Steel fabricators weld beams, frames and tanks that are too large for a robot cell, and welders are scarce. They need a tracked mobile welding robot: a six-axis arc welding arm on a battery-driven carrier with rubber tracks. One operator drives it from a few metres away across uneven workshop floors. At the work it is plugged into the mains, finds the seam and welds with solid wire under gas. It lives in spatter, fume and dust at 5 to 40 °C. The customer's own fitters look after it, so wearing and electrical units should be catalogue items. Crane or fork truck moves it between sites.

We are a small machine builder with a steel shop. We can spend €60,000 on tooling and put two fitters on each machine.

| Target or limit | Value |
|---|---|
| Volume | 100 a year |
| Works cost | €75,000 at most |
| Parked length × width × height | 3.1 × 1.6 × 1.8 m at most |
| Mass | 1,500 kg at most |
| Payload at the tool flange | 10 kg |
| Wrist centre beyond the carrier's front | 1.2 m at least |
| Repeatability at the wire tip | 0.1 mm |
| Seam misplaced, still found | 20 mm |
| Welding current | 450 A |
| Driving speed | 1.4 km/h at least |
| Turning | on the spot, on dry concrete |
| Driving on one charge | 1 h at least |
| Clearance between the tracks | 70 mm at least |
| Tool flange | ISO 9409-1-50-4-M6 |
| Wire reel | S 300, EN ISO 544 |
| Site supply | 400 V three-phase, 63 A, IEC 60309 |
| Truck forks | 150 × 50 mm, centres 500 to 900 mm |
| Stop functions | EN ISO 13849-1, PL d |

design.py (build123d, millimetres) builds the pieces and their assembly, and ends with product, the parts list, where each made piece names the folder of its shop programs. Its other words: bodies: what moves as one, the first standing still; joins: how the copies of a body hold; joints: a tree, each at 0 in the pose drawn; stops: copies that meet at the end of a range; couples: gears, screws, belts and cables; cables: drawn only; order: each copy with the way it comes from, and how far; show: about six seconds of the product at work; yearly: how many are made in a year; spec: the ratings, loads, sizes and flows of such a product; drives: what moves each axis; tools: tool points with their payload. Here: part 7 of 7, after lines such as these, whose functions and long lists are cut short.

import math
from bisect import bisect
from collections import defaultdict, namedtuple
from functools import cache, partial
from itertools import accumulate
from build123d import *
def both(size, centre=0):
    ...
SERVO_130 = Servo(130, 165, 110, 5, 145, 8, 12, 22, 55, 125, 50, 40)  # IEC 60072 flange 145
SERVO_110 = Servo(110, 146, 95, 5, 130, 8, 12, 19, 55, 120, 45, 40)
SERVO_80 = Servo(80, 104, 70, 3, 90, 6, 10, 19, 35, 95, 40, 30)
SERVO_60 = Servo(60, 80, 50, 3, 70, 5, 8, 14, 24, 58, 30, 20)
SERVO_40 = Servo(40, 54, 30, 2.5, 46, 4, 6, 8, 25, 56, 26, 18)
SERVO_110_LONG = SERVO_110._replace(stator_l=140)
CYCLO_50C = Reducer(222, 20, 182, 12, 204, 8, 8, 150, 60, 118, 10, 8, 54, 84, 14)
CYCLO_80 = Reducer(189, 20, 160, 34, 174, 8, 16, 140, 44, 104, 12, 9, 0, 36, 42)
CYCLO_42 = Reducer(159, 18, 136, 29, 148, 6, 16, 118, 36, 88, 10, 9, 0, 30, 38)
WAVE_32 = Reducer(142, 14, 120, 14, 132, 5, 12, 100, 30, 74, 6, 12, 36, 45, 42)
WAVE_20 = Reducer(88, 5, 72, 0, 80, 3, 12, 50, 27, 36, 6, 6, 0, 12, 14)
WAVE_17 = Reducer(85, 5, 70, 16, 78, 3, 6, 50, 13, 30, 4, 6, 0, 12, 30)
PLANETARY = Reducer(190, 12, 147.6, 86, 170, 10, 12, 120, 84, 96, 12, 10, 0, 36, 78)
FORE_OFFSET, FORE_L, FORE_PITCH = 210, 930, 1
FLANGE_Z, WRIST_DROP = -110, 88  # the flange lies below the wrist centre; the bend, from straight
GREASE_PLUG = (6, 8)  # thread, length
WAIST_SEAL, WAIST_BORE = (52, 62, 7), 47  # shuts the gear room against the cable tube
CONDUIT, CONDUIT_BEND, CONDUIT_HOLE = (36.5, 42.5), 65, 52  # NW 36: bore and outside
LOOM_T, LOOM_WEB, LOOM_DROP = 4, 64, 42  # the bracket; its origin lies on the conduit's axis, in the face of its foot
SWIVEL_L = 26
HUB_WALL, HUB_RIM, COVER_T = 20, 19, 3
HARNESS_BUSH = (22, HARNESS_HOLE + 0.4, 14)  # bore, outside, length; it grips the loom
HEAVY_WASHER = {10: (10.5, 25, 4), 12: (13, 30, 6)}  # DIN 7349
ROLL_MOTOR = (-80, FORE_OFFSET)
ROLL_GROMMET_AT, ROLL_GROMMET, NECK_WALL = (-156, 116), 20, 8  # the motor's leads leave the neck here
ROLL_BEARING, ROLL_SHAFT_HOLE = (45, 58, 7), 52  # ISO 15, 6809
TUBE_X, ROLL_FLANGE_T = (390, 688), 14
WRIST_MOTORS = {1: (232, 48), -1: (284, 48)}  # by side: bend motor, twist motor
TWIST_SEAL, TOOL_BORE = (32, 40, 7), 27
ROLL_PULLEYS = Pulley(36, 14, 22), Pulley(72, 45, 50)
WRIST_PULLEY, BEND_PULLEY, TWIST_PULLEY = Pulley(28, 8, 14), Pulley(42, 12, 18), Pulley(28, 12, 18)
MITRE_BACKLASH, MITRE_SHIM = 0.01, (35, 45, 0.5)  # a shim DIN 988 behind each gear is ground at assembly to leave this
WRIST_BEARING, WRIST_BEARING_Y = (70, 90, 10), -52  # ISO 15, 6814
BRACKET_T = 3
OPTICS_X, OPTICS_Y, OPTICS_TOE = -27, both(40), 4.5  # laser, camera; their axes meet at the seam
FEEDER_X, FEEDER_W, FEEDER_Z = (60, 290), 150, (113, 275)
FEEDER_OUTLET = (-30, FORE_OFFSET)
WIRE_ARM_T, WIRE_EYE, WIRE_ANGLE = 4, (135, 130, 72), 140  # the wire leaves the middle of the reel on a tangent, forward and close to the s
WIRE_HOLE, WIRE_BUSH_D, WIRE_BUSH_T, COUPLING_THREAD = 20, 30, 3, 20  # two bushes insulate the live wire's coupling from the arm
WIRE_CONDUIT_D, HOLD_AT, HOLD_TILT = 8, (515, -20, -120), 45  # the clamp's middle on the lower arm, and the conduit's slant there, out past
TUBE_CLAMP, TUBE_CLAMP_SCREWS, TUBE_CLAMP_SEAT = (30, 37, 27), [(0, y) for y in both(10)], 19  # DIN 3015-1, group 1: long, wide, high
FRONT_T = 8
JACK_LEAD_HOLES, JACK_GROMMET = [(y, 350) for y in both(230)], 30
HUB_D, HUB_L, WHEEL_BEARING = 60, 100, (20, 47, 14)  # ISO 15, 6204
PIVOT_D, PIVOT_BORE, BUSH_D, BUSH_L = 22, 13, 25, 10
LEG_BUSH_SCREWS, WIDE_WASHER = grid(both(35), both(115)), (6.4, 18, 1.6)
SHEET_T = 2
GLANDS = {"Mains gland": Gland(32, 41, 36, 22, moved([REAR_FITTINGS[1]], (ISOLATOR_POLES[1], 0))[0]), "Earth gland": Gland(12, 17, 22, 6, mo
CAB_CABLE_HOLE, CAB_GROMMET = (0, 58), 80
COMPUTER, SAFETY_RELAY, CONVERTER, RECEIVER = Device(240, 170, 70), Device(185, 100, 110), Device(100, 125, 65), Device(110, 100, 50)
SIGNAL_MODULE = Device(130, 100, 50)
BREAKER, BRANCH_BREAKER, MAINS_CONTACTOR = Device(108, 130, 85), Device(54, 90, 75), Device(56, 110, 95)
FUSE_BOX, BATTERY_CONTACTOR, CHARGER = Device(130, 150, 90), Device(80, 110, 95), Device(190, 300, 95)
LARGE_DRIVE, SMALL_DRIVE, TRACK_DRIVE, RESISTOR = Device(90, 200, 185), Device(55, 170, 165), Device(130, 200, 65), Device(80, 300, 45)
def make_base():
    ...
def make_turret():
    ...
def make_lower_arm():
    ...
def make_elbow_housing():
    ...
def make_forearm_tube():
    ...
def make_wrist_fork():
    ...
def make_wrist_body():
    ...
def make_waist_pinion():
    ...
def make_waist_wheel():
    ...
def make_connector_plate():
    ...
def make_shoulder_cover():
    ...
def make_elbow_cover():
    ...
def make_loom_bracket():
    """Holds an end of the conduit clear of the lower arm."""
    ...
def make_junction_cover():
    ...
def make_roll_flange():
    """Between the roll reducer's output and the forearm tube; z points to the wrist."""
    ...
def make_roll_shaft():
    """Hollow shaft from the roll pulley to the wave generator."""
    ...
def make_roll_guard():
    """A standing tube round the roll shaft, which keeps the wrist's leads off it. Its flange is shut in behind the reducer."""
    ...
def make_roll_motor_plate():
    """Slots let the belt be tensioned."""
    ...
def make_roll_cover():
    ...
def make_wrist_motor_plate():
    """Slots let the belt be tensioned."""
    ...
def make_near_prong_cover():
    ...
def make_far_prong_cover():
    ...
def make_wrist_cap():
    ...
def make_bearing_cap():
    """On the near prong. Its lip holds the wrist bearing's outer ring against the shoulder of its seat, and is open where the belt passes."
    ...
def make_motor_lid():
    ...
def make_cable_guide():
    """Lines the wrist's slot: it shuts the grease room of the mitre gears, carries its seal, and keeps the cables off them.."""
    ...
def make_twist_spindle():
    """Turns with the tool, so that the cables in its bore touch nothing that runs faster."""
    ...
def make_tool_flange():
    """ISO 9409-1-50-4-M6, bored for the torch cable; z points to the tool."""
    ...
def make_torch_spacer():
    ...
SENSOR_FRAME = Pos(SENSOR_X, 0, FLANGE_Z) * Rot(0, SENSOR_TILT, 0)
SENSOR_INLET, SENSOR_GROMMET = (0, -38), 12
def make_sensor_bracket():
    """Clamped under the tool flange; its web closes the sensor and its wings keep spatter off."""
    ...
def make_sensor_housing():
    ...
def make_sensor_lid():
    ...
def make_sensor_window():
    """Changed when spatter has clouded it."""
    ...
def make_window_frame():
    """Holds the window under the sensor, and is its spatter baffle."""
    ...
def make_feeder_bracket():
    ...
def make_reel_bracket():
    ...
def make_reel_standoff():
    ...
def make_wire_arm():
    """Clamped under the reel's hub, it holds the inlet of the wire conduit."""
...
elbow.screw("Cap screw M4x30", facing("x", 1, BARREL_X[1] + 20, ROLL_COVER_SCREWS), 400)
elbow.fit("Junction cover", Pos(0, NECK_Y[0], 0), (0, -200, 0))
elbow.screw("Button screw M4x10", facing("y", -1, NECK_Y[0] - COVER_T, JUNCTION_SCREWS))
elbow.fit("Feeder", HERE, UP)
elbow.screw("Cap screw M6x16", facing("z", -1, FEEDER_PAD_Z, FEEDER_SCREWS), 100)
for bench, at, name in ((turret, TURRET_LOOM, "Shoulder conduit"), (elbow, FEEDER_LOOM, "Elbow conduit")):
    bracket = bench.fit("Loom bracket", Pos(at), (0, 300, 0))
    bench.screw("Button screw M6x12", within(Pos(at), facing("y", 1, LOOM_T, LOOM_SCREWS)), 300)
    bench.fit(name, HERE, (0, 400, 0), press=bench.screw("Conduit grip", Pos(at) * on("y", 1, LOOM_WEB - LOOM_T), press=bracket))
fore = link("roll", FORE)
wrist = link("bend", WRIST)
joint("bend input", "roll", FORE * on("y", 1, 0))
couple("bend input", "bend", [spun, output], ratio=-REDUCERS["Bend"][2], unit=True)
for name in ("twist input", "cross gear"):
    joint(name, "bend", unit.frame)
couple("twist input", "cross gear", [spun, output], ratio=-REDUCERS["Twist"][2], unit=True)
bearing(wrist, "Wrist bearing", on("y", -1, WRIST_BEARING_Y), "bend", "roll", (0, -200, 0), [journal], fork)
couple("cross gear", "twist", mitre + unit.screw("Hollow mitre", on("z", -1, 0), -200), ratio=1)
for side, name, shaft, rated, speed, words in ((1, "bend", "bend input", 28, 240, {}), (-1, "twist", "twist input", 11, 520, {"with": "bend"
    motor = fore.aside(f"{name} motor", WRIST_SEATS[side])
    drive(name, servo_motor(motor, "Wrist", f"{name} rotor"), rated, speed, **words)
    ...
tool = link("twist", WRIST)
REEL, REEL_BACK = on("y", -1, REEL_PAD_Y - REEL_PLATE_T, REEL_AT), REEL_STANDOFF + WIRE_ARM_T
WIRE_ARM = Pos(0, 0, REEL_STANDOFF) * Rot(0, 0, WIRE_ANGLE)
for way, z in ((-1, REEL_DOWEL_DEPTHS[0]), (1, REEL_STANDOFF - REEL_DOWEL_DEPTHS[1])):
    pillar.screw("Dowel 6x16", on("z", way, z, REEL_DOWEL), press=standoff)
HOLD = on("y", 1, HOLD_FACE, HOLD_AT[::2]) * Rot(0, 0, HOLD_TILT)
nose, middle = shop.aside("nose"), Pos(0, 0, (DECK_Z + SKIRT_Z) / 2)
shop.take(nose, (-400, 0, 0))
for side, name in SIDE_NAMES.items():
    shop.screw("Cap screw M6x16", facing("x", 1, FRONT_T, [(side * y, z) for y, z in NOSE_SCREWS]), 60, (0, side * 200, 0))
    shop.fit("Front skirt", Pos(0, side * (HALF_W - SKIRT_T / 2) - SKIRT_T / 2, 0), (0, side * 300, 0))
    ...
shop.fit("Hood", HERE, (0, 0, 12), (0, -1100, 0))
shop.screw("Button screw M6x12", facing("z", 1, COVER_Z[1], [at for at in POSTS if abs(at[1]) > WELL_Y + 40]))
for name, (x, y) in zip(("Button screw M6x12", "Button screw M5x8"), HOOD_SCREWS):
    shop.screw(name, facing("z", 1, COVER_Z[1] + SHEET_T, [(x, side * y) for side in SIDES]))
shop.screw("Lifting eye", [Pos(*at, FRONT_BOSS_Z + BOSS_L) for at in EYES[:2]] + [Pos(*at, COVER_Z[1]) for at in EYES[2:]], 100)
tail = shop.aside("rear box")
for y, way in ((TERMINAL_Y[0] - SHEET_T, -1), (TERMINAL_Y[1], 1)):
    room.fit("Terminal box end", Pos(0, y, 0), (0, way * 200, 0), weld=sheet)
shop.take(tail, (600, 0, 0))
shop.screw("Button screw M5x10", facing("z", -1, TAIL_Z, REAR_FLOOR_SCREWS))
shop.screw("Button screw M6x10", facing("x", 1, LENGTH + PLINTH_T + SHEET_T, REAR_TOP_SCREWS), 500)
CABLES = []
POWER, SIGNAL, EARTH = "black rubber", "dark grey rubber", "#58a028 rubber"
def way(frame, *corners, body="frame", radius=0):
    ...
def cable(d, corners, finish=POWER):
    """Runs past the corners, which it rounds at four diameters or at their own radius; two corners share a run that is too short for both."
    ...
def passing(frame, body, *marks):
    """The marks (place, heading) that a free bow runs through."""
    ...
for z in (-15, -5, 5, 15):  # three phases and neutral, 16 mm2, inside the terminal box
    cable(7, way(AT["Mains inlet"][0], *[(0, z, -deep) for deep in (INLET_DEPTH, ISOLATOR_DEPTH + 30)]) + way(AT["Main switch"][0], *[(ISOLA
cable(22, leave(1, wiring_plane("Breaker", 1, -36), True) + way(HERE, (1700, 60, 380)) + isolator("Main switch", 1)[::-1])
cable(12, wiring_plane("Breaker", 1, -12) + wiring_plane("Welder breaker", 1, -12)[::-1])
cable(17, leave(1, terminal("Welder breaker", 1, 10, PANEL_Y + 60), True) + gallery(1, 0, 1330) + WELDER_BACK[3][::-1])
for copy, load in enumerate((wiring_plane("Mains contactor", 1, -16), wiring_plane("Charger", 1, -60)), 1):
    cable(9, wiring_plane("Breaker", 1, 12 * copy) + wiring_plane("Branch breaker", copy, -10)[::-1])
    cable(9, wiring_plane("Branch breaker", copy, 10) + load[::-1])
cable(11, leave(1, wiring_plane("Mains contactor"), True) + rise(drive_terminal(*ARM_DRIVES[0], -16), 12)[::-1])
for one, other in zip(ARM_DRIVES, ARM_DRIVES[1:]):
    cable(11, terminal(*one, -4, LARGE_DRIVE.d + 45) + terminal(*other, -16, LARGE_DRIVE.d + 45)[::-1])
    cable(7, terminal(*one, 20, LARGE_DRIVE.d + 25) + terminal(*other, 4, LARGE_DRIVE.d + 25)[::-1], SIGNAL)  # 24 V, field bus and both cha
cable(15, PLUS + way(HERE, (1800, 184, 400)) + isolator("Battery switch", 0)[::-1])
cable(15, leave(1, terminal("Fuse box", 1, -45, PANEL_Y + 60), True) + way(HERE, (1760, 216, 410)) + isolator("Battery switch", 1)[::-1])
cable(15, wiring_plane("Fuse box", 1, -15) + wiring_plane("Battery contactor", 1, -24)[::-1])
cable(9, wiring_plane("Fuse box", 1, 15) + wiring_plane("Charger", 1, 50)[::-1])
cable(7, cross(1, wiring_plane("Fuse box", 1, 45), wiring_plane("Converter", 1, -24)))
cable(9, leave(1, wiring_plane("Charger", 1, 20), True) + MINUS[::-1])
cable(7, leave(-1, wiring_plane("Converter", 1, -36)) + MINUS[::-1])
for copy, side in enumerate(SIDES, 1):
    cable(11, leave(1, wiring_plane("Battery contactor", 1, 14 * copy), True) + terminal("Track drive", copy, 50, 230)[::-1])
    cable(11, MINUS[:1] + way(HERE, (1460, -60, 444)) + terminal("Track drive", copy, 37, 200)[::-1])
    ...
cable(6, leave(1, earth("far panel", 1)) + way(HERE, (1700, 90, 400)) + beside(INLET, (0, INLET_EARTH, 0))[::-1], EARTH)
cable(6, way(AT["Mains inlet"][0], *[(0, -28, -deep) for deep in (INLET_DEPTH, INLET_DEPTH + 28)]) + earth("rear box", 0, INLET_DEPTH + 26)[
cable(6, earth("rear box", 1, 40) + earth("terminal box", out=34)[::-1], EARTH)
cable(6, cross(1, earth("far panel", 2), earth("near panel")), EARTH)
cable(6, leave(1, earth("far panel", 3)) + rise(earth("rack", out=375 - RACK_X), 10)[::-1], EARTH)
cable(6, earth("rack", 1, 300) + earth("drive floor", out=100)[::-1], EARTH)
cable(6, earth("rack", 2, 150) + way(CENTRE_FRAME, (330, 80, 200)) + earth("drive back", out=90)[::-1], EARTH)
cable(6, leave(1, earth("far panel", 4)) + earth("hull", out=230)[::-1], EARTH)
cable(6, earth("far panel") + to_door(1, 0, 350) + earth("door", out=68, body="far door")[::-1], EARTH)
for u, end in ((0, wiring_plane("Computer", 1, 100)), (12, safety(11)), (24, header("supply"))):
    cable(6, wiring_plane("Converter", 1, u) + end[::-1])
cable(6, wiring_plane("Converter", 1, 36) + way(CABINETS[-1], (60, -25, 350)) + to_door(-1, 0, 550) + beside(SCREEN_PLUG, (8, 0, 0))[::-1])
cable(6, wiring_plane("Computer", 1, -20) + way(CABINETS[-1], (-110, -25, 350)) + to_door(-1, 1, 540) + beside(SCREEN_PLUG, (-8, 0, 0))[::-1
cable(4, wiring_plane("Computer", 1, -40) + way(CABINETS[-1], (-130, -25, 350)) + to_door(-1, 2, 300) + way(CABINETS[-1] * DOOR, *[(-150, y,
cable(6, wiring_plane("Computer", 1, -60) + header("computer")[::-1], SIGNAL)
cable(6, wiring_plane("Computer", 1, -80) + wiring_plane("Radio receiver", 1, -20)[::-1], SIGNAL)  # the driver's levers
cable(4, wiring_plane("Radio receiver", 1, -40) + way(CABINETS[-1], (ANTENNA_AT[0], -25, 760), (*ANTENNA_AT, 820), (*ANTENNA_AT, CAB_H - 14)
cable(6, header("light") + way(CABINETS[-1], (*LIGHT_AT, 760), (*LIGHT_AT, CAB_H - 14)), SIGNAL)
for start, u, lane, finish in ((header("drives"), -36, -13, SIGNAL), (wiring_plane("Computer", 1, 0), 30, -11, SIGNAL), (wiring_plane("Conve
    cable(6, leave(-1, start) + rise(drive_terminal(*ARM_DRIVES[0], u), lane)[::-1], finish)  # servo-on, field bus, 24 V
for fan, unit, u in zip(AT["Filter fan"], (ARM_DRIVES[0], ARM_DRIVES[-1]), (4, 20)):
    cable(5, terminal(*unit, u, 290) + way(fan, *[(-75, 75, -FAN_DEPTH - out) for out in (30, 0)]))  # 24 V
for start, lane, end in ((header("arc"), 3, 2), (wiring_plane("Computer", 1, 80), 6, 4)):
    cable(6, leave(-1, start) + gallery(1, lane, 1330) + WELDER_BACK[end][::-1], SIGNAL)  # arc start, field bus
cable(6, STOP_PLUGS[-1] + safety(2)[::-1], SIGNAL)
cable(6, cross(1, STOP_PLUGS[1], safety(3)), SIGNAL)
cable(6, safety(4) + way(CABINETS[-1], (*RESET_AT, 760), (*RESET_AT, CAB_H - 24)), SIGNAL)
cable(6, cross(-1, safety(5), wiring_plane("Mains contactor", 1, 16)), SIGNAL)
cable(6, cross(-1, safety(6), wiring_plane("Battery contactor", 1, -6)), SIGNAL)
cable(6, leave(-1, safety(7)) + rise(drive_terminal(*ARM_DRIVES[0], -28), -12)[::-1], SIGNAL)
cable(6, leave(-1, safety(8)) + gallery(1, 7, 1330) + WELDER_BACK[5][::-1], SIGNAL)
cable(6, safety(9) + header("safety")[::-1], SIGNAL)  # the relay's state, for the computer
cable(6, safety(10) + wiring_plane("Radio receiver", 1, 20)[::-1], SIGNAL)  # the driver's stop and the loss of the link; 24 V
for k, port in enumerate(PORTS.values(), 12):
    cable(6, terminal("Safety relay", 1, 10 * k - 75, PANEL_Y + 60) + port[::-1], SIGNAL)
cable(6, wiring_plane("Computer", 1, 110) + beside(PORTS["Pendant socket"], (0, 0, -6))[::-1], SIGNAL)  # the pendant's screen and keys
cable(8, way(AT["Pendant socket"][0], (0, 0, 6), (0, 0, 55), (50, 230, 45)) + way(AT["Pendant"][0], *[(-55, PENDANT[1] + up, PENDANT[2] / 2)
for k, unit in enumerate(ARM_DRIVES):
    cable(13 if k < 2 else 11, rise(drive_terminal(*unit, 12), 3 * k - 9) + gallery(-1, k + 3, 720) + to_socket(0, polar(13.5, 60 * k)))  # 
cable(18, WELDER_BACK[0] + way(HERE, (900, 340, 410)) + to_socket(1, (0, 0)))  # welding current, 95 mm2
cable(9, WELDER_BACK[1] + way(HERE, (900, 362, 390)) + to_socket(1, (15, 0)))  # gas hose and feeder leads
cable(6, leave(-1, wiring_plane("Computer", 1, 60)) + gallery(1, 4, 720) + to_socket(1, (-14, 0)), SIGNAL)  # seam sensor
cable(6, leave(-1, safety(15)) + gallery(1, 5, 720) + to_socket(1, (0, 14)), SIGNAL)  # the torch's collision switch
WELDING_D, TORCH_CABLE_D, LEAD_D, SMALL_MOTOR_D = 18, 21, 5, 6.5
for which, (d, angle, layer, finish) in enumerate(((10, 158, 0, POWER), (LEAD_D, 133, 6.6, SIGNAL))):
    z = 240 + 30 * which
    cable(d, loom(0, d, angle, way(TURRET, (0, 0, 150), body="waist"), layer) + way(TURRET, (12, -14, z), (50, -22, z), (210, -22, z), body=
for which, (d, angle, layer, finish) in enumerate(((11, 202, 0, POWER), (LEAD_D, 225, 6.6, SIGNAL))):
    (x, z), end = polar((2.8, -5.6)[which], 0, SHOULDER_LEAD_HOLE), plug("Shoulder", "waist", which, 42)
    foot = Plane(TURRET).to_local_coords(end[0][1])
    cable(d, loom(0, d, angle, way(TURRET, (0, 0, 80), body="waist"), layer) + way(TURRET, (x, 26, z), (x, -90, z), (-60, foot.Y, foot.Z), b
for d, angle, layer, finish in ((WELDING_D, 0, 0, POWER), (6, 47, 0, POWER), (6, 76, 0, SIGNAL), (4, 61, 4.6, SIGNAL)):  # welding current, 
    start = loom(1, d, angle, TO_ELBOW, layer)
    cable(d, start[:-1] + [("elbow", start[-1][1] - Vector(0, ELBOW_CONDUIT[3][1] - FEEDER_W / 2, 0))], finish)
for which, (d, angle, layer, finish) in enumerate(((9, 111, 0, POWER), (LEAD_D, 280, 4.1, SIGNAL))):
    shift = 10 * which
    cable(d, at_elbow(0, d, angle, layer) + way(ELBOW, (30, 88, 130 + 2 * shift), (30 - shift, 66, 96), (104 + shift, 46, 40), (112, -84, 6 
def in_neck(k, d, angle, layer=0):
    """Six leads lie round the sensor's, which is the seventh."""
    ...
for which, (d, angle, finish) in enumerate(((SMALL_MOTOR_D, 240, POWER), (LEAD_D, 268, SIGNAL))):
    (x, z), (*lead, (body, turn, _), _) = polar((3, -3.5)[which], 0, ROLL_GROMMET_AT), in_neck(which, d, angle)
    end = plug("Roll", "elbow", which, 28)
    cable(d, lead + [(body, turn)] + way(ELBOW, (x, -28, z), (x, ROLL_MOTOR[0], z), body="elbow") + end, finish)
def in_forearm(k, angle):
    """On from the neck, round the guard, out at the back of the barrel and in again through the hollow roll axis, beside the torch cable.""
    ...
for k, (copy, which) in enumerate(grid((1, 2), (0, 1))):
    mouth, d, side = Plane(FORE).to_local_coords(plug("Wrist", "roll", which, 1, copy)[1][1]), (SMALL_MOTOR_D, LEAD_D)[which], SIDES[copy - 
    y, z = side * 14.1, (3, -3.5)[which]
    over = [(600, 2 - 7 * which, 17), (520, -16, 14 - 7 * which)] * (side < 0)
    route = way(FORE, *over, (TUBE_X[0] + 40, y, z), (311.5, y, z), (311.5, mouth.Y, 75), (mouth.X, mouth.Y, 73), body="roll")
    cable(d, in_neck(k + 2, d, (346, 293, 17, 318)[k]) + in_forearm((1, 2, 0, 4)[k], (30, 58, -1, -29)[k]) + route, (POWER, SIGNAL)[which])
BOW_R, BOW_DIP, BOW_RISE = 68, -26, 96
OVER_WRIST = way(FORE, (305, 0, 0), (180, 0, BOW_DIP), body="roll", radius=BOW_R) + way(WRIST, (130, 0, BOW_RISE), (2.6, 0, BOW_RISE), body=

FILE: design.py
cable(TORCH_CABLE_D, way(ELBOW, (FEEDER_X[0] + 12, *FEEDER_OUTLET), (FEEDER_X[0] - 20, *FEEDER_OUTLET), (-20, -2.6, FORE_OFFSET), body="elbow", radius=100)
      + way(FORE, (TUBE_X[1], -2.6, 0), (TUBE_X[0] + 40, 0, 0), body="roll") + OVER_WRIST + way(WRIST, (2.6, 0, TORCH_STEPS[0]), body="twist"))  # wire, 70 mm2, gas, and the cores of the collision switch
cable(LEAD_D, in_neck(6, LEAD_D, 305, 4.1) + in_forearm(3, -54) + way(FORE, (TUBE_X[0] + 40, 0, -13.2), (305, 0, -13.2), body="roll") + way(FORE, (180, 15, BOW_DIP - 6), body="roll", radius=BOW_R)
      + way(WRIST, (130, 15, BOW_RISE), (-10.7, 12, BOW_RISE + 4), body="bend", radius=BOW_R) + way(WRIST, (-10.7, 0, 0), body="bend")
      + way(WRIST, (-10.7, 0, FLANGE_Z + SENSOR_INLET[1]), body="twist") + way(WRIST * SENSOR_FRAME, (12, *SENSOR_INLET), (-27, *SENSOR_INLET), (-27, OPTICS_Y[1] - 14, -42), body="twist"), SIGNAL)
cable(3, way(WRIST * SENSOR_FRAME, *[(OPTICS_X, y, -60) for y in both(OPTICS_Y[1] - 15)], body="twist"), SIGNAL)

# The wire's conduit, a stiff PA12 tube 8 x 4 whose end plugs swivel, stands in two bows: 900 from the reel to the clamp for the shoulder, and 1100 on to the feeder for the elbow
ALONG = (1, 0, 0)
CABLES.append({"d": WIRE_CONDUIT_D, "finish": "clear", "through": (
    passing(TURRET * REEL * WIRE_ARM * Pos(WIRE_EYE), "waist", *[((WIRE_BUSH_T + x, 0, 0), ALONG) for x in (20, 34)])
    + passing(TURRET, "waist", ((-190, -260, 300), (-2, 4, 3))) + passing(LOWER, "shoulder", ((370, -100, -10), (9, 6, -1)))
    + passing(LOWER * HOLD, "shoulder", *[((x, 0, TUBE_CLAMP[2] / 2), ALONG) for x in both(TUBE_CLAMP[0] / 2)])
    + passing(ELBOW, "elbow", ((210, -340, -20), (9, -4, 1)), ((410, -300, 40), (9, 8, 5)), ((440, -90, 180), (-9, 10, 7)), ((FEEDER_X[1] + 12, *FEEDER_OUTLET), (-1, 0, 0))))})

# Supply rails
#   400 V three-phase, 63 A, from the inlet through the main switch and the main breaker (5 x 16 mm2): through a 40 A breaker the
#     welding source (4 x 6 mm2); through a 16 A breaker the charger; through another and the mains contactor the six arm drives
#     (4 x 2.5 mm2, looped on from drive to drive). Inlet and switch lie in a closed terminal box, whose glands grip the cables.
#     Earth goes from the inlet to a stud on the rear box and on to the terminal box, and from the inlet to the power panel; from a
#     stud each there to the control panel, the hull, the far door and the drive rack, and on to the drive cabinet and its back.
#   48 V, 250 A, from the battery through its isolator (50 mm2) to the fuse box: 160 A and the battery contactor to both track
#     drives (25 mm2 a pole each), 63 A to the charger, and 20 A to the converter.
#   24 V, 20 A, from the converter: computer, screen and signal module; the safety relay, and through it the radio receiver, the
#     pendant and a scanner; the drives, and through them the brakes and the two filter fans (0.4 A each, on the first and last drive).
# Loads and inputs
#   Waist and shoulder motors: large drives 1 and 2. Elbow, roll, bend and twist motors: small drives 1 to 4. Each has a hybrid
#     cable to the arm's first socket, and from there a power cable, which also feeds its brake, and an encoder cable
#     (shoulder 1.5 mm2, waist 1 mm2, elbow 0.75 mm2, the others 0.34 mm2).
#   Track motors and brakes (3 x 10 mm2) and their encoders: the track drives. Jacks with their end switches: the drives' jack outputs.
#   Feeder and gas valve: the welding source, through the second socket. Torch: the feeder's cable, through the roll and twist axes.
#   Camera and laser: the computer, through the second socket. Keyboard, pendant screen, the radio receiver's levers and the field bus
#     of drives, source and signal module: the computer. Antenna: the radio receiver.
#   The safety relay's inputs, two channels each: both stop buttons; the radio receiver (the driver's stop button, loss of the link);
#     the pendant's stop button and its enabling switch; the mode switch; the guard socket; the torch's collision switch, through the
#     torch cable, the feeder and the second socket; and the reset button. In drive mode only the tracks and jacks run, and only with
#     the radio link; in teach mode only the arm, while the enabling switch is held; in automatic mode only the arm and the source,
#     while the guard's channels are shut.
#   The relay's own contacts open, in two channels, the safe torque off and brake inputs of the arm drives and of each track drive and
#     the stop input of the welding source, and drop both contactors, whose mirror contacts it watches. Outside automatic mode
#     they also hold the arm drives to their safely limited speed. Stack light, arc start and servo-on: the signal module, which also
#     reads the relay's state.
#   The wire reel, the work lead, the gas supply, the site's guard or scanner and the radio's hand transmitter are left off
product = {
    "name": "Tracked mobile welding robot",
    "yearly": 100,
    "pieces": PIECES,
    "bodies": dict(BODIES),
    "joins": JOINS,
    "joints": JOINTS,
    "stops": STOPS,
    "couples": COUPLES,
    "drives": DRIVES,
    "tools": [{"on": "Tool flange-1", "at": tuple((WRIST * Pos(0, 0, FLANGE_Z)).position), "payload_kg": 10}],
    "cables": CABLES,
    "order": shop.steps,
    "show": [
        {"move": {"near track": 360, "far track": 360}, "seconds": 2},
        {"move": {"near foot": 84, "far foot": 84, "waist": 25, "shoulder": -85, "elbow": 60, "roll": 20, "bend": 20, "twist": 90}, "seconds": 2},
        {"move": {"waist": -25, "roll": -20, "twist": 60}, "light": True, "seconds": 2, "steady": True},
        {"move": {"near foot": 0, "far foot": 0, "waist": 0, "shoulder": 0, "elbow": 0, "roll": 0, "bend": 0, "twist": 0}, "seconds": 1.5},
    ],
    "spec": {"grams": 1300000},
}


def copies(name, piece):
    return [place * piece for place in AT[name]]


if __name__ == "__main__":
    assembly = Compound(children=[
        *copies("Hull side", make_hull_side()),  # Hull side
        *copies("Gearbox pad", make_gearbox_pad()),  # Gearbox pad
        *copies("Hull floor", make_hull_floor()),  # Hull floor
        *copies("Front plate", make_front_plate()),  # Front plate
        *copies("Deck", make_deck()),  # Deck
        *copies("Arm pad", make_arm_pad()),  # Arm pad
        *copies("Fork tube", make_fork_tube()),  # Fork tube
        *copies("Beam plate", make_beam_plate()),  # Beam plate
        *copies("Beam spacer", make_beam_spacer()),  # Beam spacer
        *copies("Beam tie", make_beam_tie()),  # Beam tie
        *copies("Tension block", make_tension_block()),  # Tension block
        *copies("Eye boss", make_eye_boss()),  # Eye boss
        *copies("Eye post", make_eye_post()),  # Eye post
        *copies("Cover post", make_cover_post()),  # Cover post
        *copies("Hatch", make_hatch()),  # Hatch
        *copies("Rear shelf", make_rear_shelf()),  # Rear shelf
        *copies("Leg", make_leg()),  # Leg
        *copies("Sole", make_sole()),  # Sole
        *copies("Ram seat", make_ram_seat()),  # Ram seat
        *copies("Leg collar", make_leg_collar()),  # Leg collar
        *copies("Leg bush", make_leg_bush()),  # Leg bush
        *copies("Jack shelf", make_jack_shelf()),  # Jack shelf
        *copies("Rocker plate", make_rocker_plate()),  # Rocker plate
        *copies("Yoke plate", make_yoke_plate()),  # Yoke plate
        *copies("Roller plate", make_roller_plate()),  # Roller plate
        *copies("Thrust block", make_thrust_block()),  # Thrust block
        *copies("Hub", make_hub()),  # Hub
        *copies("Feeder bracket", make_feeder_bracket()),  # Feeder bracket
        *copies("Reel bracket", make_reel_bracket()),  # Reel bracket
        *copies("Window frame", make_window_frame()),  # Window frame
        *copies("Loom bracket", make_loom_bracket()),  # Loom bracket
        *copies("Wire arm", make_wire_arm()),  # Wire arm
        *copies("Wire bush", make_wire_bush()),  # Wire bush
        *copies("Conduit bracket", make_conduit_bracket()),  # Conduit bracket
        *copies("Connector plate", make_connector_plate()),  # Connector plate
        *copies("Roll motor plate", make_roll_motor_plate()),  # Roll motor plate
        *copies("Wrist motor plate", make_wrist_motor_plate()),  # Wrist motor plate
        *copies("Front skirt", make_front_skirt()),  # Front skirt
        *copies("Near rear skirt", make_near_rear_skirt()),  # Near rear skirt
        *copies("Far rear skirt", make_far_rear_skirt()),  # Far rear skirt
        *copies("Near deck cover", make_near_deck_cover()),  # Near deck cover
        *copies("Far deck cover", make_far_deck_cover()),  # Far deck cover
        *copies("Cover rib", make_cover_rib()),  # Cover rib
        *copies("Short cover rib", make_short_cover_rib()),  # Short cover rib
        *copies("Cover nut", make_cover_nut()),  # Cover nut
        *copies("Hood", make_hood()),  # Hood
        *copies("Rear box", make_rear_box()),  # Rear box
        *copies("Rear box side", make_rear_box_side()),  # Rear box side
        *copies("Mud plate", make_mud_plate()),  # Mud plate
        *copies("Terminal box", make_terminal_box()),  # Terminal box
        *copies("Terminal box end", make_terminal_box_end()),  # Terminal box end
        *copies("Plinth", make_plinth()),  # Plinth
        *copies("Cabinet shell", make_cabinet_shell()),  # Cabinet shell
        *copies("Control shell", make_control_shell()),  # Control shell
        *copies("Cabinet floor", make_cabinet_floor()),  # Cabinet floor
        *copies("Plain roof", make_plain_roof()),  # Plain roof
        *copies("Control roof", make_control_roof()),  # Control roof
        *copies("Door frame", make_door_frame()),  # Door frame
        *copies("Door keeper", make_door_keeper()),  # Door keeper
        *copies("Door sill", make_door_sill()),  # Door sill
        *copies("Plain door", make_plain_door()),  # Plain door
        *copies("Screen door", make_screen_door()),  # Screen door
        *copies("Screen pocket", make_screen_pocket()),  # Screen pocket
        *copies("Pocket cheek", make_pocket_cheek()),  # Pocket cheek
        *copies("Nose corner", make_nose_corner()),  # Nose corner
        *copies("Near nose cap", make_near_nose_cap()),  # Near nose cap
        *copies("Far nose cap", make_far_nose_cap()),  # Far nose cap
        *copies("Bumper", make_bumper()),  # Bumper
        *copies("Bumper end", make_bumper_end()),  # Bumper end
        *copies("Bumper gusset", make_bumper_gusset()),  # Bumper gusset
        *copies("Drive cabinet", make_drive_cabinet()),  # Drive cabinet
        *copies("Drive cabinet floor", make_drive_cabinet_floor()),  # Drive cabinet floor
        *copies("Drive cabinet roof", make_drive_cabinet_roof()),  # Drive cabinet roof
        *copies("Drive cabinet back", make_drive_cabinet_back()),  # Drive cabinet back
        *copies("Power panel", make_power_panel()),  # Power panel
        *copies("Control panel", make_control_panel()),  # Control panel
        *copies("Drive rack", make_drive_rack()),  # Drive rack
        *copies("Rack gusset", make_rack_gusset()),  # Rack gusset
        *copies("Axle", make_axle()),  # Axle
        *copies("Pivot sleeve", make_pivot_sleeve()),  # Pivot sleeve
        *copies("Sprocket", make_sprocket()),  # Sprocket
        *copies("Leg pin", make_leg_pin()),  # Leg pin
        *copies("Waist pinion", make_waist_pinion()),  # Waist pinion
        *copies("Waist wheel", make_waist_wheel()),  # Waist wheel
        *copies("Roll shaft", make_roll_shaft()),  # Roll shaft
        *copies("Twist spindle", make_twist_spindle()),  # Twist spindle
        *copies("Tool flange", make_tool_flange()),  # Tool flange
        *copies("Base", make_base()),  # Base
        *copies("Road wheel", make_road_wheel()),  # Road wheel
        *copies("Idler wheel", make_idler_wheel()),  # Idler wheel
        *copies("Turret", make_turret()),  # Turret
        *copies("Lower arm", make_lower_arm()),  # Lower arm
        *copies("Elbow housing", make_elbow_housing()),  # Elbow housing
        *copies("Forearm tube", make_forearm_tube()),  # Forearm tube
        *copies("Wrist fork", make_wrist_fork()),  # Wrist fork
        *copies("Wrist body", make_wrist_body()),  # Wrist body
        *copies("Roll flange", make_roll_flange()),  # Roll flange
        *copies("Wrist cap", make_wrist_cap()),  # Wrist cap
        *copies("Bearing cap", make_bearing_cap()),  # Bearing cap
        *copies("Torch spacer", make_torch_spacer()),  # Torch spacer
        *copies("Sensor housing", make_sensor_housing()),  # Sensor housing
        *copies("Reel standoff", make_reel_standoff()),  # Reel standoff
        *copies("Shoulder cover", make_shoulder_cover()),  # Shoulder cover
        *copies("Elbow cover", make_elbow_cover()),  # Elbow cover
        *copies("Motor lid", make_motor_lid()),  # Motor lid
        *copies("Junction cover", make_junction_cover()),  # Junction cover
        *copies("Sensor bracket", make_sensor_bracket()),  # Sensor bracket
        *copies("Sensor lid", make_sensor_lid()),  # Sensor lid
        *copies("Roll cover", make_roll_cover()),  # Roll cover
        *copies("Near prong cover", make_near_prong_cover()),  # Near prong cover
        *copies("Far prong cover", make_far_prong_cover()),  # Far prong cover
        *copies("Cable guide", make_cable_guide()),  # Cable guide
        *copies("Roll guard", make_roll_guard()),  # Roll guard
        *copies("Waist liner", make_waist_liner()),  # Waist liner
        *copies("Reel cover back", make_reel_cover_back()),  # Reel cover back
        *copies("Reel cover rim", make_reel_cover_rim()),  # Reel cover rim
        *copies("Sensor window", make_sensor_window()),  # Sensor window
        *copies("Waist stator", make_stator(SERVO_110)),  # Waist stator
        *copies("Waist rotor", make_rotor(SERVO_110)),  # Waist rotor
        *copies("Waist brake", make_brake(SERVO_110)),  # Waist brake
        *copies("Waist encoder", make_encoder(SERVO_110)),  # Waist encoder
        *copies("Shoulder stator", make_stator(SERVO_130)),  # Shoulder stator
        *copies("Shoulder rotor", make_rotor(SERVO_130)),  # Shoulder rotor
        *copies("Shoulder brake", make_brake(SERVO_130)),  # Shoulder brake
        *copies("Shoulder encoder", make_encoder(SERVO_130)),  # Shoulder encoder
        *copies("Elbow stator", make_stator(SERVO_80)),  # Elbow stator
        *copies("Elbow rotor", make_rotor(SERVO_80)),  # Elbow rotor
        *copies("Elbow brake", make_brake(SERVO_80)),  # Elbow brake
        *copies("Elbow encoder", make_encoder(SERVO_80)),  # Elbow encoder
        *copies("Roll stator", make_stator(SERVO_60)),  # Roll stator
        *copies("Roll rotor", make_rotor(SERVO_60)),  # Roll rotor
        *copies("Roll brake", make_brake(SERVO_60)),  # Roll brake
        *copies("Roll encoder", make_encoder(SERVO_60)),  # Roll encoder
        *copies("Wrist stator", make_stator(SERVO_40)),  # Wrist stator
        *copies("Wrist rotor", make_rotor(SERVO_40)),  # Wrist rotor
        *copies("Wrist brake", make_brake(SERVO_40)),  # Wrist brake
        *copies("Wrist encoder", make_encoder(SERVO_40)),  # Wrist encoder
        *copies("Track stator", make_stator(SERVO_110_LONG)),  # Track stator
        *copies("Track rotor", make_rotor(SERVO_110_LONG)),  # Track rotor
        *copies("Track brake", make_brake(SERVO_110_LONG)),  # Track brake
        *copies("Track encoder", make_encoder(SERVO_110_LONG)),  # Track encoder
        *copies("Waist reducer case", make_reducer_case(CYCLO_50C)),  # Waist reducer case
        *copies("Waist reducer output", make_reducer_output(CYCLO_50C, WAIST_TUBE)),  # Waist reducer output
        *copies("Waist reducer input", make_reducer_input(CYCLO_50C)),  # Waist reducer input
        *copies("Shoulder reducer case", make_reducer_case(CYCLO_80)),  # Shoulder reducer case
        *copies("Shoulder reducer output", make_reducer_output(CYCLO_80)),  # Shoulder reducer output
        *copies("Shoulder reducer input", make_reducer_input(CYCLO_80, SERVO_130)),  # Shoulder reducer input
        *copies("Elbow reducer case", make_reducer_case(CYCLO_42)),  # Elbow reducer case
        *copies("Elbow reducer output", make_reducer_output(CYCLO_42)),  # Elbow reducer output
        *copies("Elbow reducer input", make_reducer_input(CYCLO_42, SERVO_80)),  # Elbow reducer input
        *copies("Roll reducer case", make_reducer_case(WAVE_32)),  # Roll reducer case
        *copies("Roll reducer output", make_reducer_output(WAVE_32, ROLL_TUBE)),  # Roll reducer output
        *copies("Roll reducer input", make_reducer_input(WAVE_32)),  # Roll reducer input
        *copies("Bend reducer case", make_reducer_case(WAVE_20)),  # Bend reducer case
        *copies("Bend reducer output", make_reducer_output(WAVE_20)),  # Bend reducer output
        *copies("Bend reducer input", make_reducer_input(WAVE_20)),  # Bend reducer input
        *copies("Twist reducer case", make_reducer_case(WAVE_17)),  # Twist reducer case
        *copies("Twist reducer output", make_reducer_output(WAVE_17)),  # Twist reducer output
        *copies("Twist reducer input", make_reducer_input(WAVE_17)),  # Twist reducer input
        *copies("Track reducer case", make_reducer_case(PLANETARY)),  # Track reducer case
        *copies("Track reducer output", make_reducer_output(PLANETARY)),  # Track reducer output
        *copies("Track reducer input", make_reducer_input(PLANETARY, SERVO_110)),  # Track reducer input
        *copies("Roll motor pulley", make_pulley(PULLEYS["Roll motor pulley"])),  # Roll motor pulley
        *copies("Roll shaft pulley", make_pulley(PULLEYS["Roll shaft pulley"])),  # Roll shaft pulley
        *copies("Wrist pulley", make_pulley(PULLEYS["Wrist pulley"])),  # Wrist pulley
        *copies("Bend pulley", make_pulley(PULLEYS["Bend pulley"])),  # Bend pulley
        *copies("Twist pulley", make_pulley(PULLEYS["Twist pulley"])),  # Twist pulley
        *copies("Roll belt", make_belt(*ROLL_PULLEYS, (ROLL_MOTOR[0], 0))),  # Roll belt
        *copies("Bend belt", make_belt(WRIST_PULLEY, BEND_PULLEY, (WRIST_MOTORS[1][0], -WRIST_MOTORS[1][1]))),  # Bend belt
        *copies("Twist belt", make_belt(WRIST_PULLEY, TWIST_PULLEY, WRIST_MOTORS[-1])),  # Twist belt
        *copies("Cross mitre", make_cross_mitre()),  # Cross mitre
        *copies("Hollow mitre", make_hollow_mitre()),  # Hollow mitre
        *copies("Mitre shim", make_ring(*MITRE_SHIM)),  # Mitre shim
        *copies("Spindle key", make_spindle_key()),  # Spindle key
        *copies("Wheel bearing inner", make_inner_ring(*WHEEL_BEARING)),  # Wheel bearing inner
        *copies("Roll bearing inner", make_inner_ring(*ROLL_BEARING)),  # Roll bearing inner
        *copies("Wrist bearing inner", make_inner_ring(*WRIST_BEARING)),  # Wrist bearing inner
        *copies("Twist bearing inner", make_twist_inner_ring()),  # Twist bearing inner
        *copies("Wheel bearing outer", make_outer_ring(*WHEEL_BEARING)),  # Wheel bearing outer
        *copies("Roll bearing outer", make_outer_ring(*ROLL_BEARING)),  # Roll bearing outer
        *copies("Wrist bearing outer", make_outer_ring(*WRIST_BEARING)),  # Wrist bearing outer
        *copies("Twist bearing outer", make_twist_outer_ring()),  # Twist bearing outer
        *copies("Waist seal", make_shaft_seal(*WAIST_SEAL)),  # Waist seal
        *copies("Twist seal", make_shaft_seal(*TWIST_SEAL)),  # Twist seal
        *copies("Grease plug", make_set_screw(*GREASE_PLUG)),  # Grease plug
        *copies("Bogie bush", make_ring(PIVOT_D, BUSH_D + 0.04, BUSH_L)),  # Bogie bush
        *copies("Wheel bolt", make_hex_bolt(12, 30)),  # Wheel bolt
        *copies("Heavy washer M10", make_ring(*HEAVY_WASHER[10])),  # Heavy washer M10
        *copies("Heavy washer M12", make_ring(*HEAVY_WASHER[12])),  # Heavy washer M12
        *copies("Wide washer M6", make_ring(*WIDE_WASHER)),  # Wide washer M6
        *copies("Track", make_track()),  # Track
        *copies("Jack body", make_jack_body()),  # Jack body
        *copies("Jack ram", make_jack_ram()),  # Jack ram
        *copies("Foot pad", make_foot_pad()),  # Foot pad
        *copies("Stop dog", make_stop_dog()),  # Stop dog
        *copies("Lifting eye", make_lifting_eye()),  # Lifting eye
        *copies("Torch ring", make_torch_ring()),  # Torch ring
        *copies("Collision mount", make_collision_mount()),  # Collision mount
        *copies("Torch body", make_torch_body()),  # Torch body
        *copies("Torch nut", make_torch_nut()),  # Torch nut
        *copies("Torch neck", make_torch_neck()),  # Torch neck
        *copies("Torch nozzle", make_torch_nozzle()),  # Torch nozzle
        *copies("Camera", make_optic(22)),  # Camera
        *copies("Laser", make_optic(16)),  # Laser
        *copies("Feeder", make_feeder()),  # Feeder
        *copies("Wire coupling", make_wire_coupling()),  # Wire coupling
        *copies("Conduit clamp", make_conduit_clamp()),  # Conduit clamp
        *copies("Reel hub", make_reel_hub()),  # Reel hub
        *copies("Welder case", make_welder_case()),  # Welder case
        *copies("Welder cover", make_welder_cover()),  # Welder cover
        *copies("Welder panel", make_welder_panel()),  # Welder panel
        *copies("Welder socket", make_welder_socket()),  # Welder socket
        *copies("Welder eye", make_welder_eye()),  # Welder eye
        *copies("Vent", make_vent()),  # Vent
        *copies("Stop box", make_stop_box()),  # Stop box
        *copies("Stop button", make_stop_button()),  # Stop button
        *copies("Light foot", make_light_foot()),  # Light foot
        *copies("Light base", make_light_tier(LIGHT_BASE)),  # Light base
        *copies("Green lamp", make_light_tier(LIGHT_LENS)),  # Green lamp
        *copies("Yellow lamp", make_light_tier(LIGHT_LENS)),  # Yellow lamp
        *copies("Red lamp", make_light_tier(LIGHT_LENS)),  # Red lamp
        *copies("Light cap", make_light_tier(10)),  # Light cap
        *copies("Antenna", make_antenna()),  # Antenna
        *copies("Screen", make_screen()),  # Screen
        *copies("Screen glass", make_screen_glass()),  # Screen glass
        *copies("Keyboard drawer", make_keyboard_drawer()),  # Keyboard drawer
        *copies("Drawer latch", make_drawer_latch()),  # Drawer latch
        *copies("Door lock", make_door_lock()),  # Door lock
        *copies("Lock core", make_lock_core()),  # Lock core
        *copies("Lock cam", make_lock_cam()),  # Lock cam
        *copies("Door foam", make_door_foam()),  # Door foam
        *copies("Door lip", make_door_lip()),  # Door lip
        *copies("Filter", make_filter()),  # Filter
        *copies("Cable entry", make_cable_entry()),  # Cable entry
        *copies("Filter fan", make_filter_fan()),  # Filter fan
        *copies("Reset button", make_reset_button()),  # Reset button
        *copies("Mode switch", make_mode_switch()),  # Mode switch
        *copies("Guard socket", make_safety_socket()),  # Guard socket
        *copies("Pendant socket", make_safety_socket()),  # Pendant socket
        *copies("Pendant holder", make_pendant_holder()),  # Pendant holder
        *copies("Pendant", make_pendant()),  # Pendant
        *copies("Earth lug", make_earth_lug()),  # Earth lug
        *copies("Mains gland", make_gland(GLANDS["Mains gland"])),  # Mains gland
        *copies("Mains gland nut", make_gland_nut(GLANDS["Mains gland"])),  # Mains gland nut
        *copies("Earth gland", make_gland(GLANDS["Earth gland"])),  # Earth gland
        *copies("Earth gland nut", make_gland_nut(GLANDS["Earth gland"])),  # Earth gland nut
        *copies("Cabinet grommet", make_grommet(CAB_GROMMET, SHEET_T)),  # Cabinet grommet
        *copies("Jack grommet", make_grommet(JACK_GROMMET, FRONT_T)),  # Jack grommet
        *copies("Roll grommet", make_grommet(ROLL_GROMMET, NECK_WALL)),  # Roll grommet
        *copies("Harness bush", make_ring(*HARNESS_BUSH)),  # Harness bush
        *copies("Core plug", make_core_plug()),  # Core plug
        *copies("Shoulder conduit", make_conduit(SHOULDER_CONDUIT)),  # Shoulder conduit
        *copies("Elbow conduit", make_conduit(ELBOW_CONDUIT)),  # Elbow conduit
        *copies("Conduit grip", make_conduit_bush(CONDUIT[1] - 0.4, LOOM_T, 12)),  # Conduit grip

        *copies("Conduit swivel", make_conduit_bush(CONDUIT[1] + 0.6, COVER_T, SWIVEL_L)),  # Conduit swivel
        *copies("Sensor grommet", make_grommet(SENSOR_GROMMET, BRACKET_T)),  # Sensor grommet
        *copies("Hinge base", make_hinge_base()),  # Hinge base
        *copies("Hinge arm", make_hinge_arm()),  # Hinge arm
        *copies("Battery", make_battery()),  # Battery
        *copies("Arm socket", make_arm_socket()),  # Arm socket
        *copies("Mains inlet", make_mains_inlet()),  # Mains inlet
        *copies("Main switch", make_isolator()),  # Main switch
        *copies("Computer", make_device(COMPUTER, fins=True)),  # Computer
        *copies("Safety relay", make_device(SAFETY_RELAY)),  # Safety relay
        *copies("Radio receiver", make_device(RECEIVER)),  # Radio receiver
        *copies("Signal module", make_device(SIGNAL_MODULE)),  # Signal module
        *copies("Converter", make_device(CONVERTER)),  # Converter
        *copies("Breaker", make_device(BREAKER)),  # Breaker
        *copies("Branch breaker", make_device(BRANCH_BREAKER)),  # Branch breaker
        *copies("Welder breaker", make_device(BRANCH_BREAKER)),  # Welder breaker
        *copies("Mains contactor", make_device(MAINS_CONTACTOR)),  # Mains contactor
        *copies("Battery contactor", make_device(BATTERY_CONTACTOR)),  # Battery contactor
        *copies("Fuse box", make_device(FUSE_BOX)),  # Fuse box
        *copies("Battery switch", make_isolator()),  # Battery switch
        *copies("Charger", make_device(CHARGER, fins=True)),  # Charger
        *copies("Large drive", make_device(LARGE_DRIVE, fins=True)),  # Large drive
        *copies("Small drive", make_device(SMALL_DRIVE, fins=True)),  # Small drive
        *copies("Track drive", make_device(TRACK_DRIVE, fins=True)),  # Track drive
        *copies("Brake resistor", make_device(RESISTOR, fins=True)),  # Brake resistor
        *copies("Button screw M3x8", make_button_screw(3, 8)),  # Button screw M3x8
        *copies("Button screw M4x6", make_button_screw(4, 6)),  # Button screw M4x6
        *copies("Button screw M4x8", make_button_screw(4, 8)),  # Button screw M4x8
        *copies("Button screw M4x10", make_button_screw(4, 10)),  # Button screw M4x10
        *copies("Button screw M4x12", make_button_screw(4, 12)),  # Button screw M4x12
        *copies("Button screw M4x16", make_button_screw(4, 16)),  # Button screw M4x16
        *copies("Button screw M5x8", make_button_screw(5, 8)),  # Button screw M5x8
        *copies("Button screw M5x10", make_button_screw(5, 10)),  # Button screw M5x10
        *copies("Button screw M5x12", make_button_screw(5, 12)),  # Button screw M5x12
        *copies("Button screw M6x10", make_button_screw(6, 10)),  # Button screw M6x10
        *copies("Button screw M6x12", make_button_screw(6, 12)),  # Button screw M6x12
        *copies("Button screw M6x16", make_button_screw(6, 16)),  # Button screw M6x16
        *copies("Button screw M6x20", make_button_screw(6, 20)),  # Button screw M6x20
        *copies("Cap screw M3x6", make_cap_screw(3, 6)),  # Cap screw M3x6
        *copies("Cap screw M3x10", make_cap_screw(3, 10)),  # Cap screw M3x10
        *copies("Cap screw M3x12", make_cap_screw(3, 12)),  # Cap screw M3x12
        *copies("Cap screw M4x6", make_cap_screw(4, 6)),  # Cap screw M4x6
        *copies("Cap screw M4x8", make_cap_screw(4, 8)),  # Cap screw M4x8
        *copies("Cap screw M4x10", make_cap_screw(4, 10)),  # Cap screw M4x10
        *copies("Cap screw M4x12", make_cap_screw(4, 12)),  # Cap screw M4x12
        *copies("Cap screw M4x16", make_cap_screw(4, 16)),  # Cap screw M4x16
        *copies("Cap screw M4x20", make_cap_screw(4, 20)),  # Cap screw M4x20
        *copies("Cap screw M4x25", make_cap_screw(4, 25)),  # Cap screw M4x25
        *copies("Cap screw M4x30", make_cap_screw(4, 30)),  # Cap screw M4x30
        *copies("Cap screw M5x14", make_cap_screw(5, 14)),  # Cap screw M5x14
        *copies("Cap screw M5x20", make_cap_screw(5, 20)),  # Cap screw M5x20
        *copies("Cap screw M5x25", make_cap_screw(5, 25)),  # Cap screw M5x25
        *copies("Cap screw M6x12", make_cap_screw(6, 12)),  # Cap screw M6x12
        *copies("Cap screw M6x16", make_cap_screw(6, 16)),  # Cap screw M6x16
        *copies("Cap screw M6x20", make_cap_screw(6, 20)),  # Cap screw M6x20
        *copies("Cap screw M6x25", make_cap_screw(6, 25)),  # Cap screw M6x25
        *copies("Cap screw M6x30", make_cap_screw(6, 30)),  # Cap screw M6x30
        *copies("Cap screw M6x35", make_cap_screw(6, 35)),  # Cap screw M6x35
        *copies("Cap screw M8x25", make_cap_screw(8, 25)),  # Cap screw M8x25
        *copies("Cap screw M8x35", make_cap_screw(8, 35)),  # Cap screw M8x35
        *copies("Cap screw M10x20", make_cap_screw(10, 20)),  # Cap screw M10x20
        *copies("Cap screw M10x25", make_cap_screw(10, 25)),  # Cap screw M10x25
        *copies("Cap screw M10x30", make_cap_screw(10, 30)),  # Cap screw M10x30
        *copies("Cap screw M10x40", make_cap_screw(10, 40)),  # Cap screw M10x40
        *copies("Cap screw M12x45", make_cap_screw(12, 45)),  # Cap screw M12x45
        *copies("Cap screw M12x120", make_cap_screw(12, 120)),  # Cap screw M12x120
        *copies("Cap screw M16x45", make_cap_screw(16, 45)),  # Cap screw M16x45
        *copies("Clinch nut M5", make_clinch_nut(5)),  # Clinch nut M5
        *copies("Clinch nut M6", make_clinch_nut(6)),  # Clinch nut M6
        *copies("Dowel 6x16", make_dowel(6, 16)),  # Dowel 6x16
        *copies("Dowel 8x20", make_dowel(8, 20)),  # Dowel 8x20
        *copies("Dowel 10x24", make_dowel(10, 24)),  # Dowel 10x24
        *copies("Dowel 12x40", make_dowel(12, 40)),  # Dowel 12x40
        *copies("Hex bolt M12x100", make_hex_bolt(12, 100)),  # Hex bolt M12x100
        *copies("Hex bolt M12x110", make_hex_bolt(12, 110)),  # Hex bolt M12x110
        *copies("Hex bolt M16x90", make_hex_bolt(16, 90)),  # Hex bolt M16x90
        *copies("Lock nut M6", make_lock_nut(6)),  # Lock nut M6
        *copies("Lock nut M12", make_lock_nut(12)),  # Lock nut M12
        *copies("Set screw M3x6", make_set_screw(3, 6)),  # Set screw M3x6
        *copies("Set screw M4x5", make_set_screw(4, 5)),  # Set screw M4x5
        *copies("Set screw M5x8", make_set_screw(5, 8)),  # Set screw M5x8
        *copies("Standoff M4x8", make_ring(4, STANDOFF_HOLE[4], 8)),  # Standoff M4x8
        *copies("Standoff M6x20", make_ring(6, STANDOFF_HOLE[6], 20)),  # Standoff M6x20
        *copies("Stud M6x16", make_stud(6, 16)),  # Stud M6x16
        *copies("Thin nut M12", make_thin_nut(12)),  # Thin nut M12
        *copies("Thin nut M16", make_thin_nut(16)),  # Thin nut M16
        *copies("Thin nut M20", make_thin_nut(20)),  # Thin nut M20
    ])
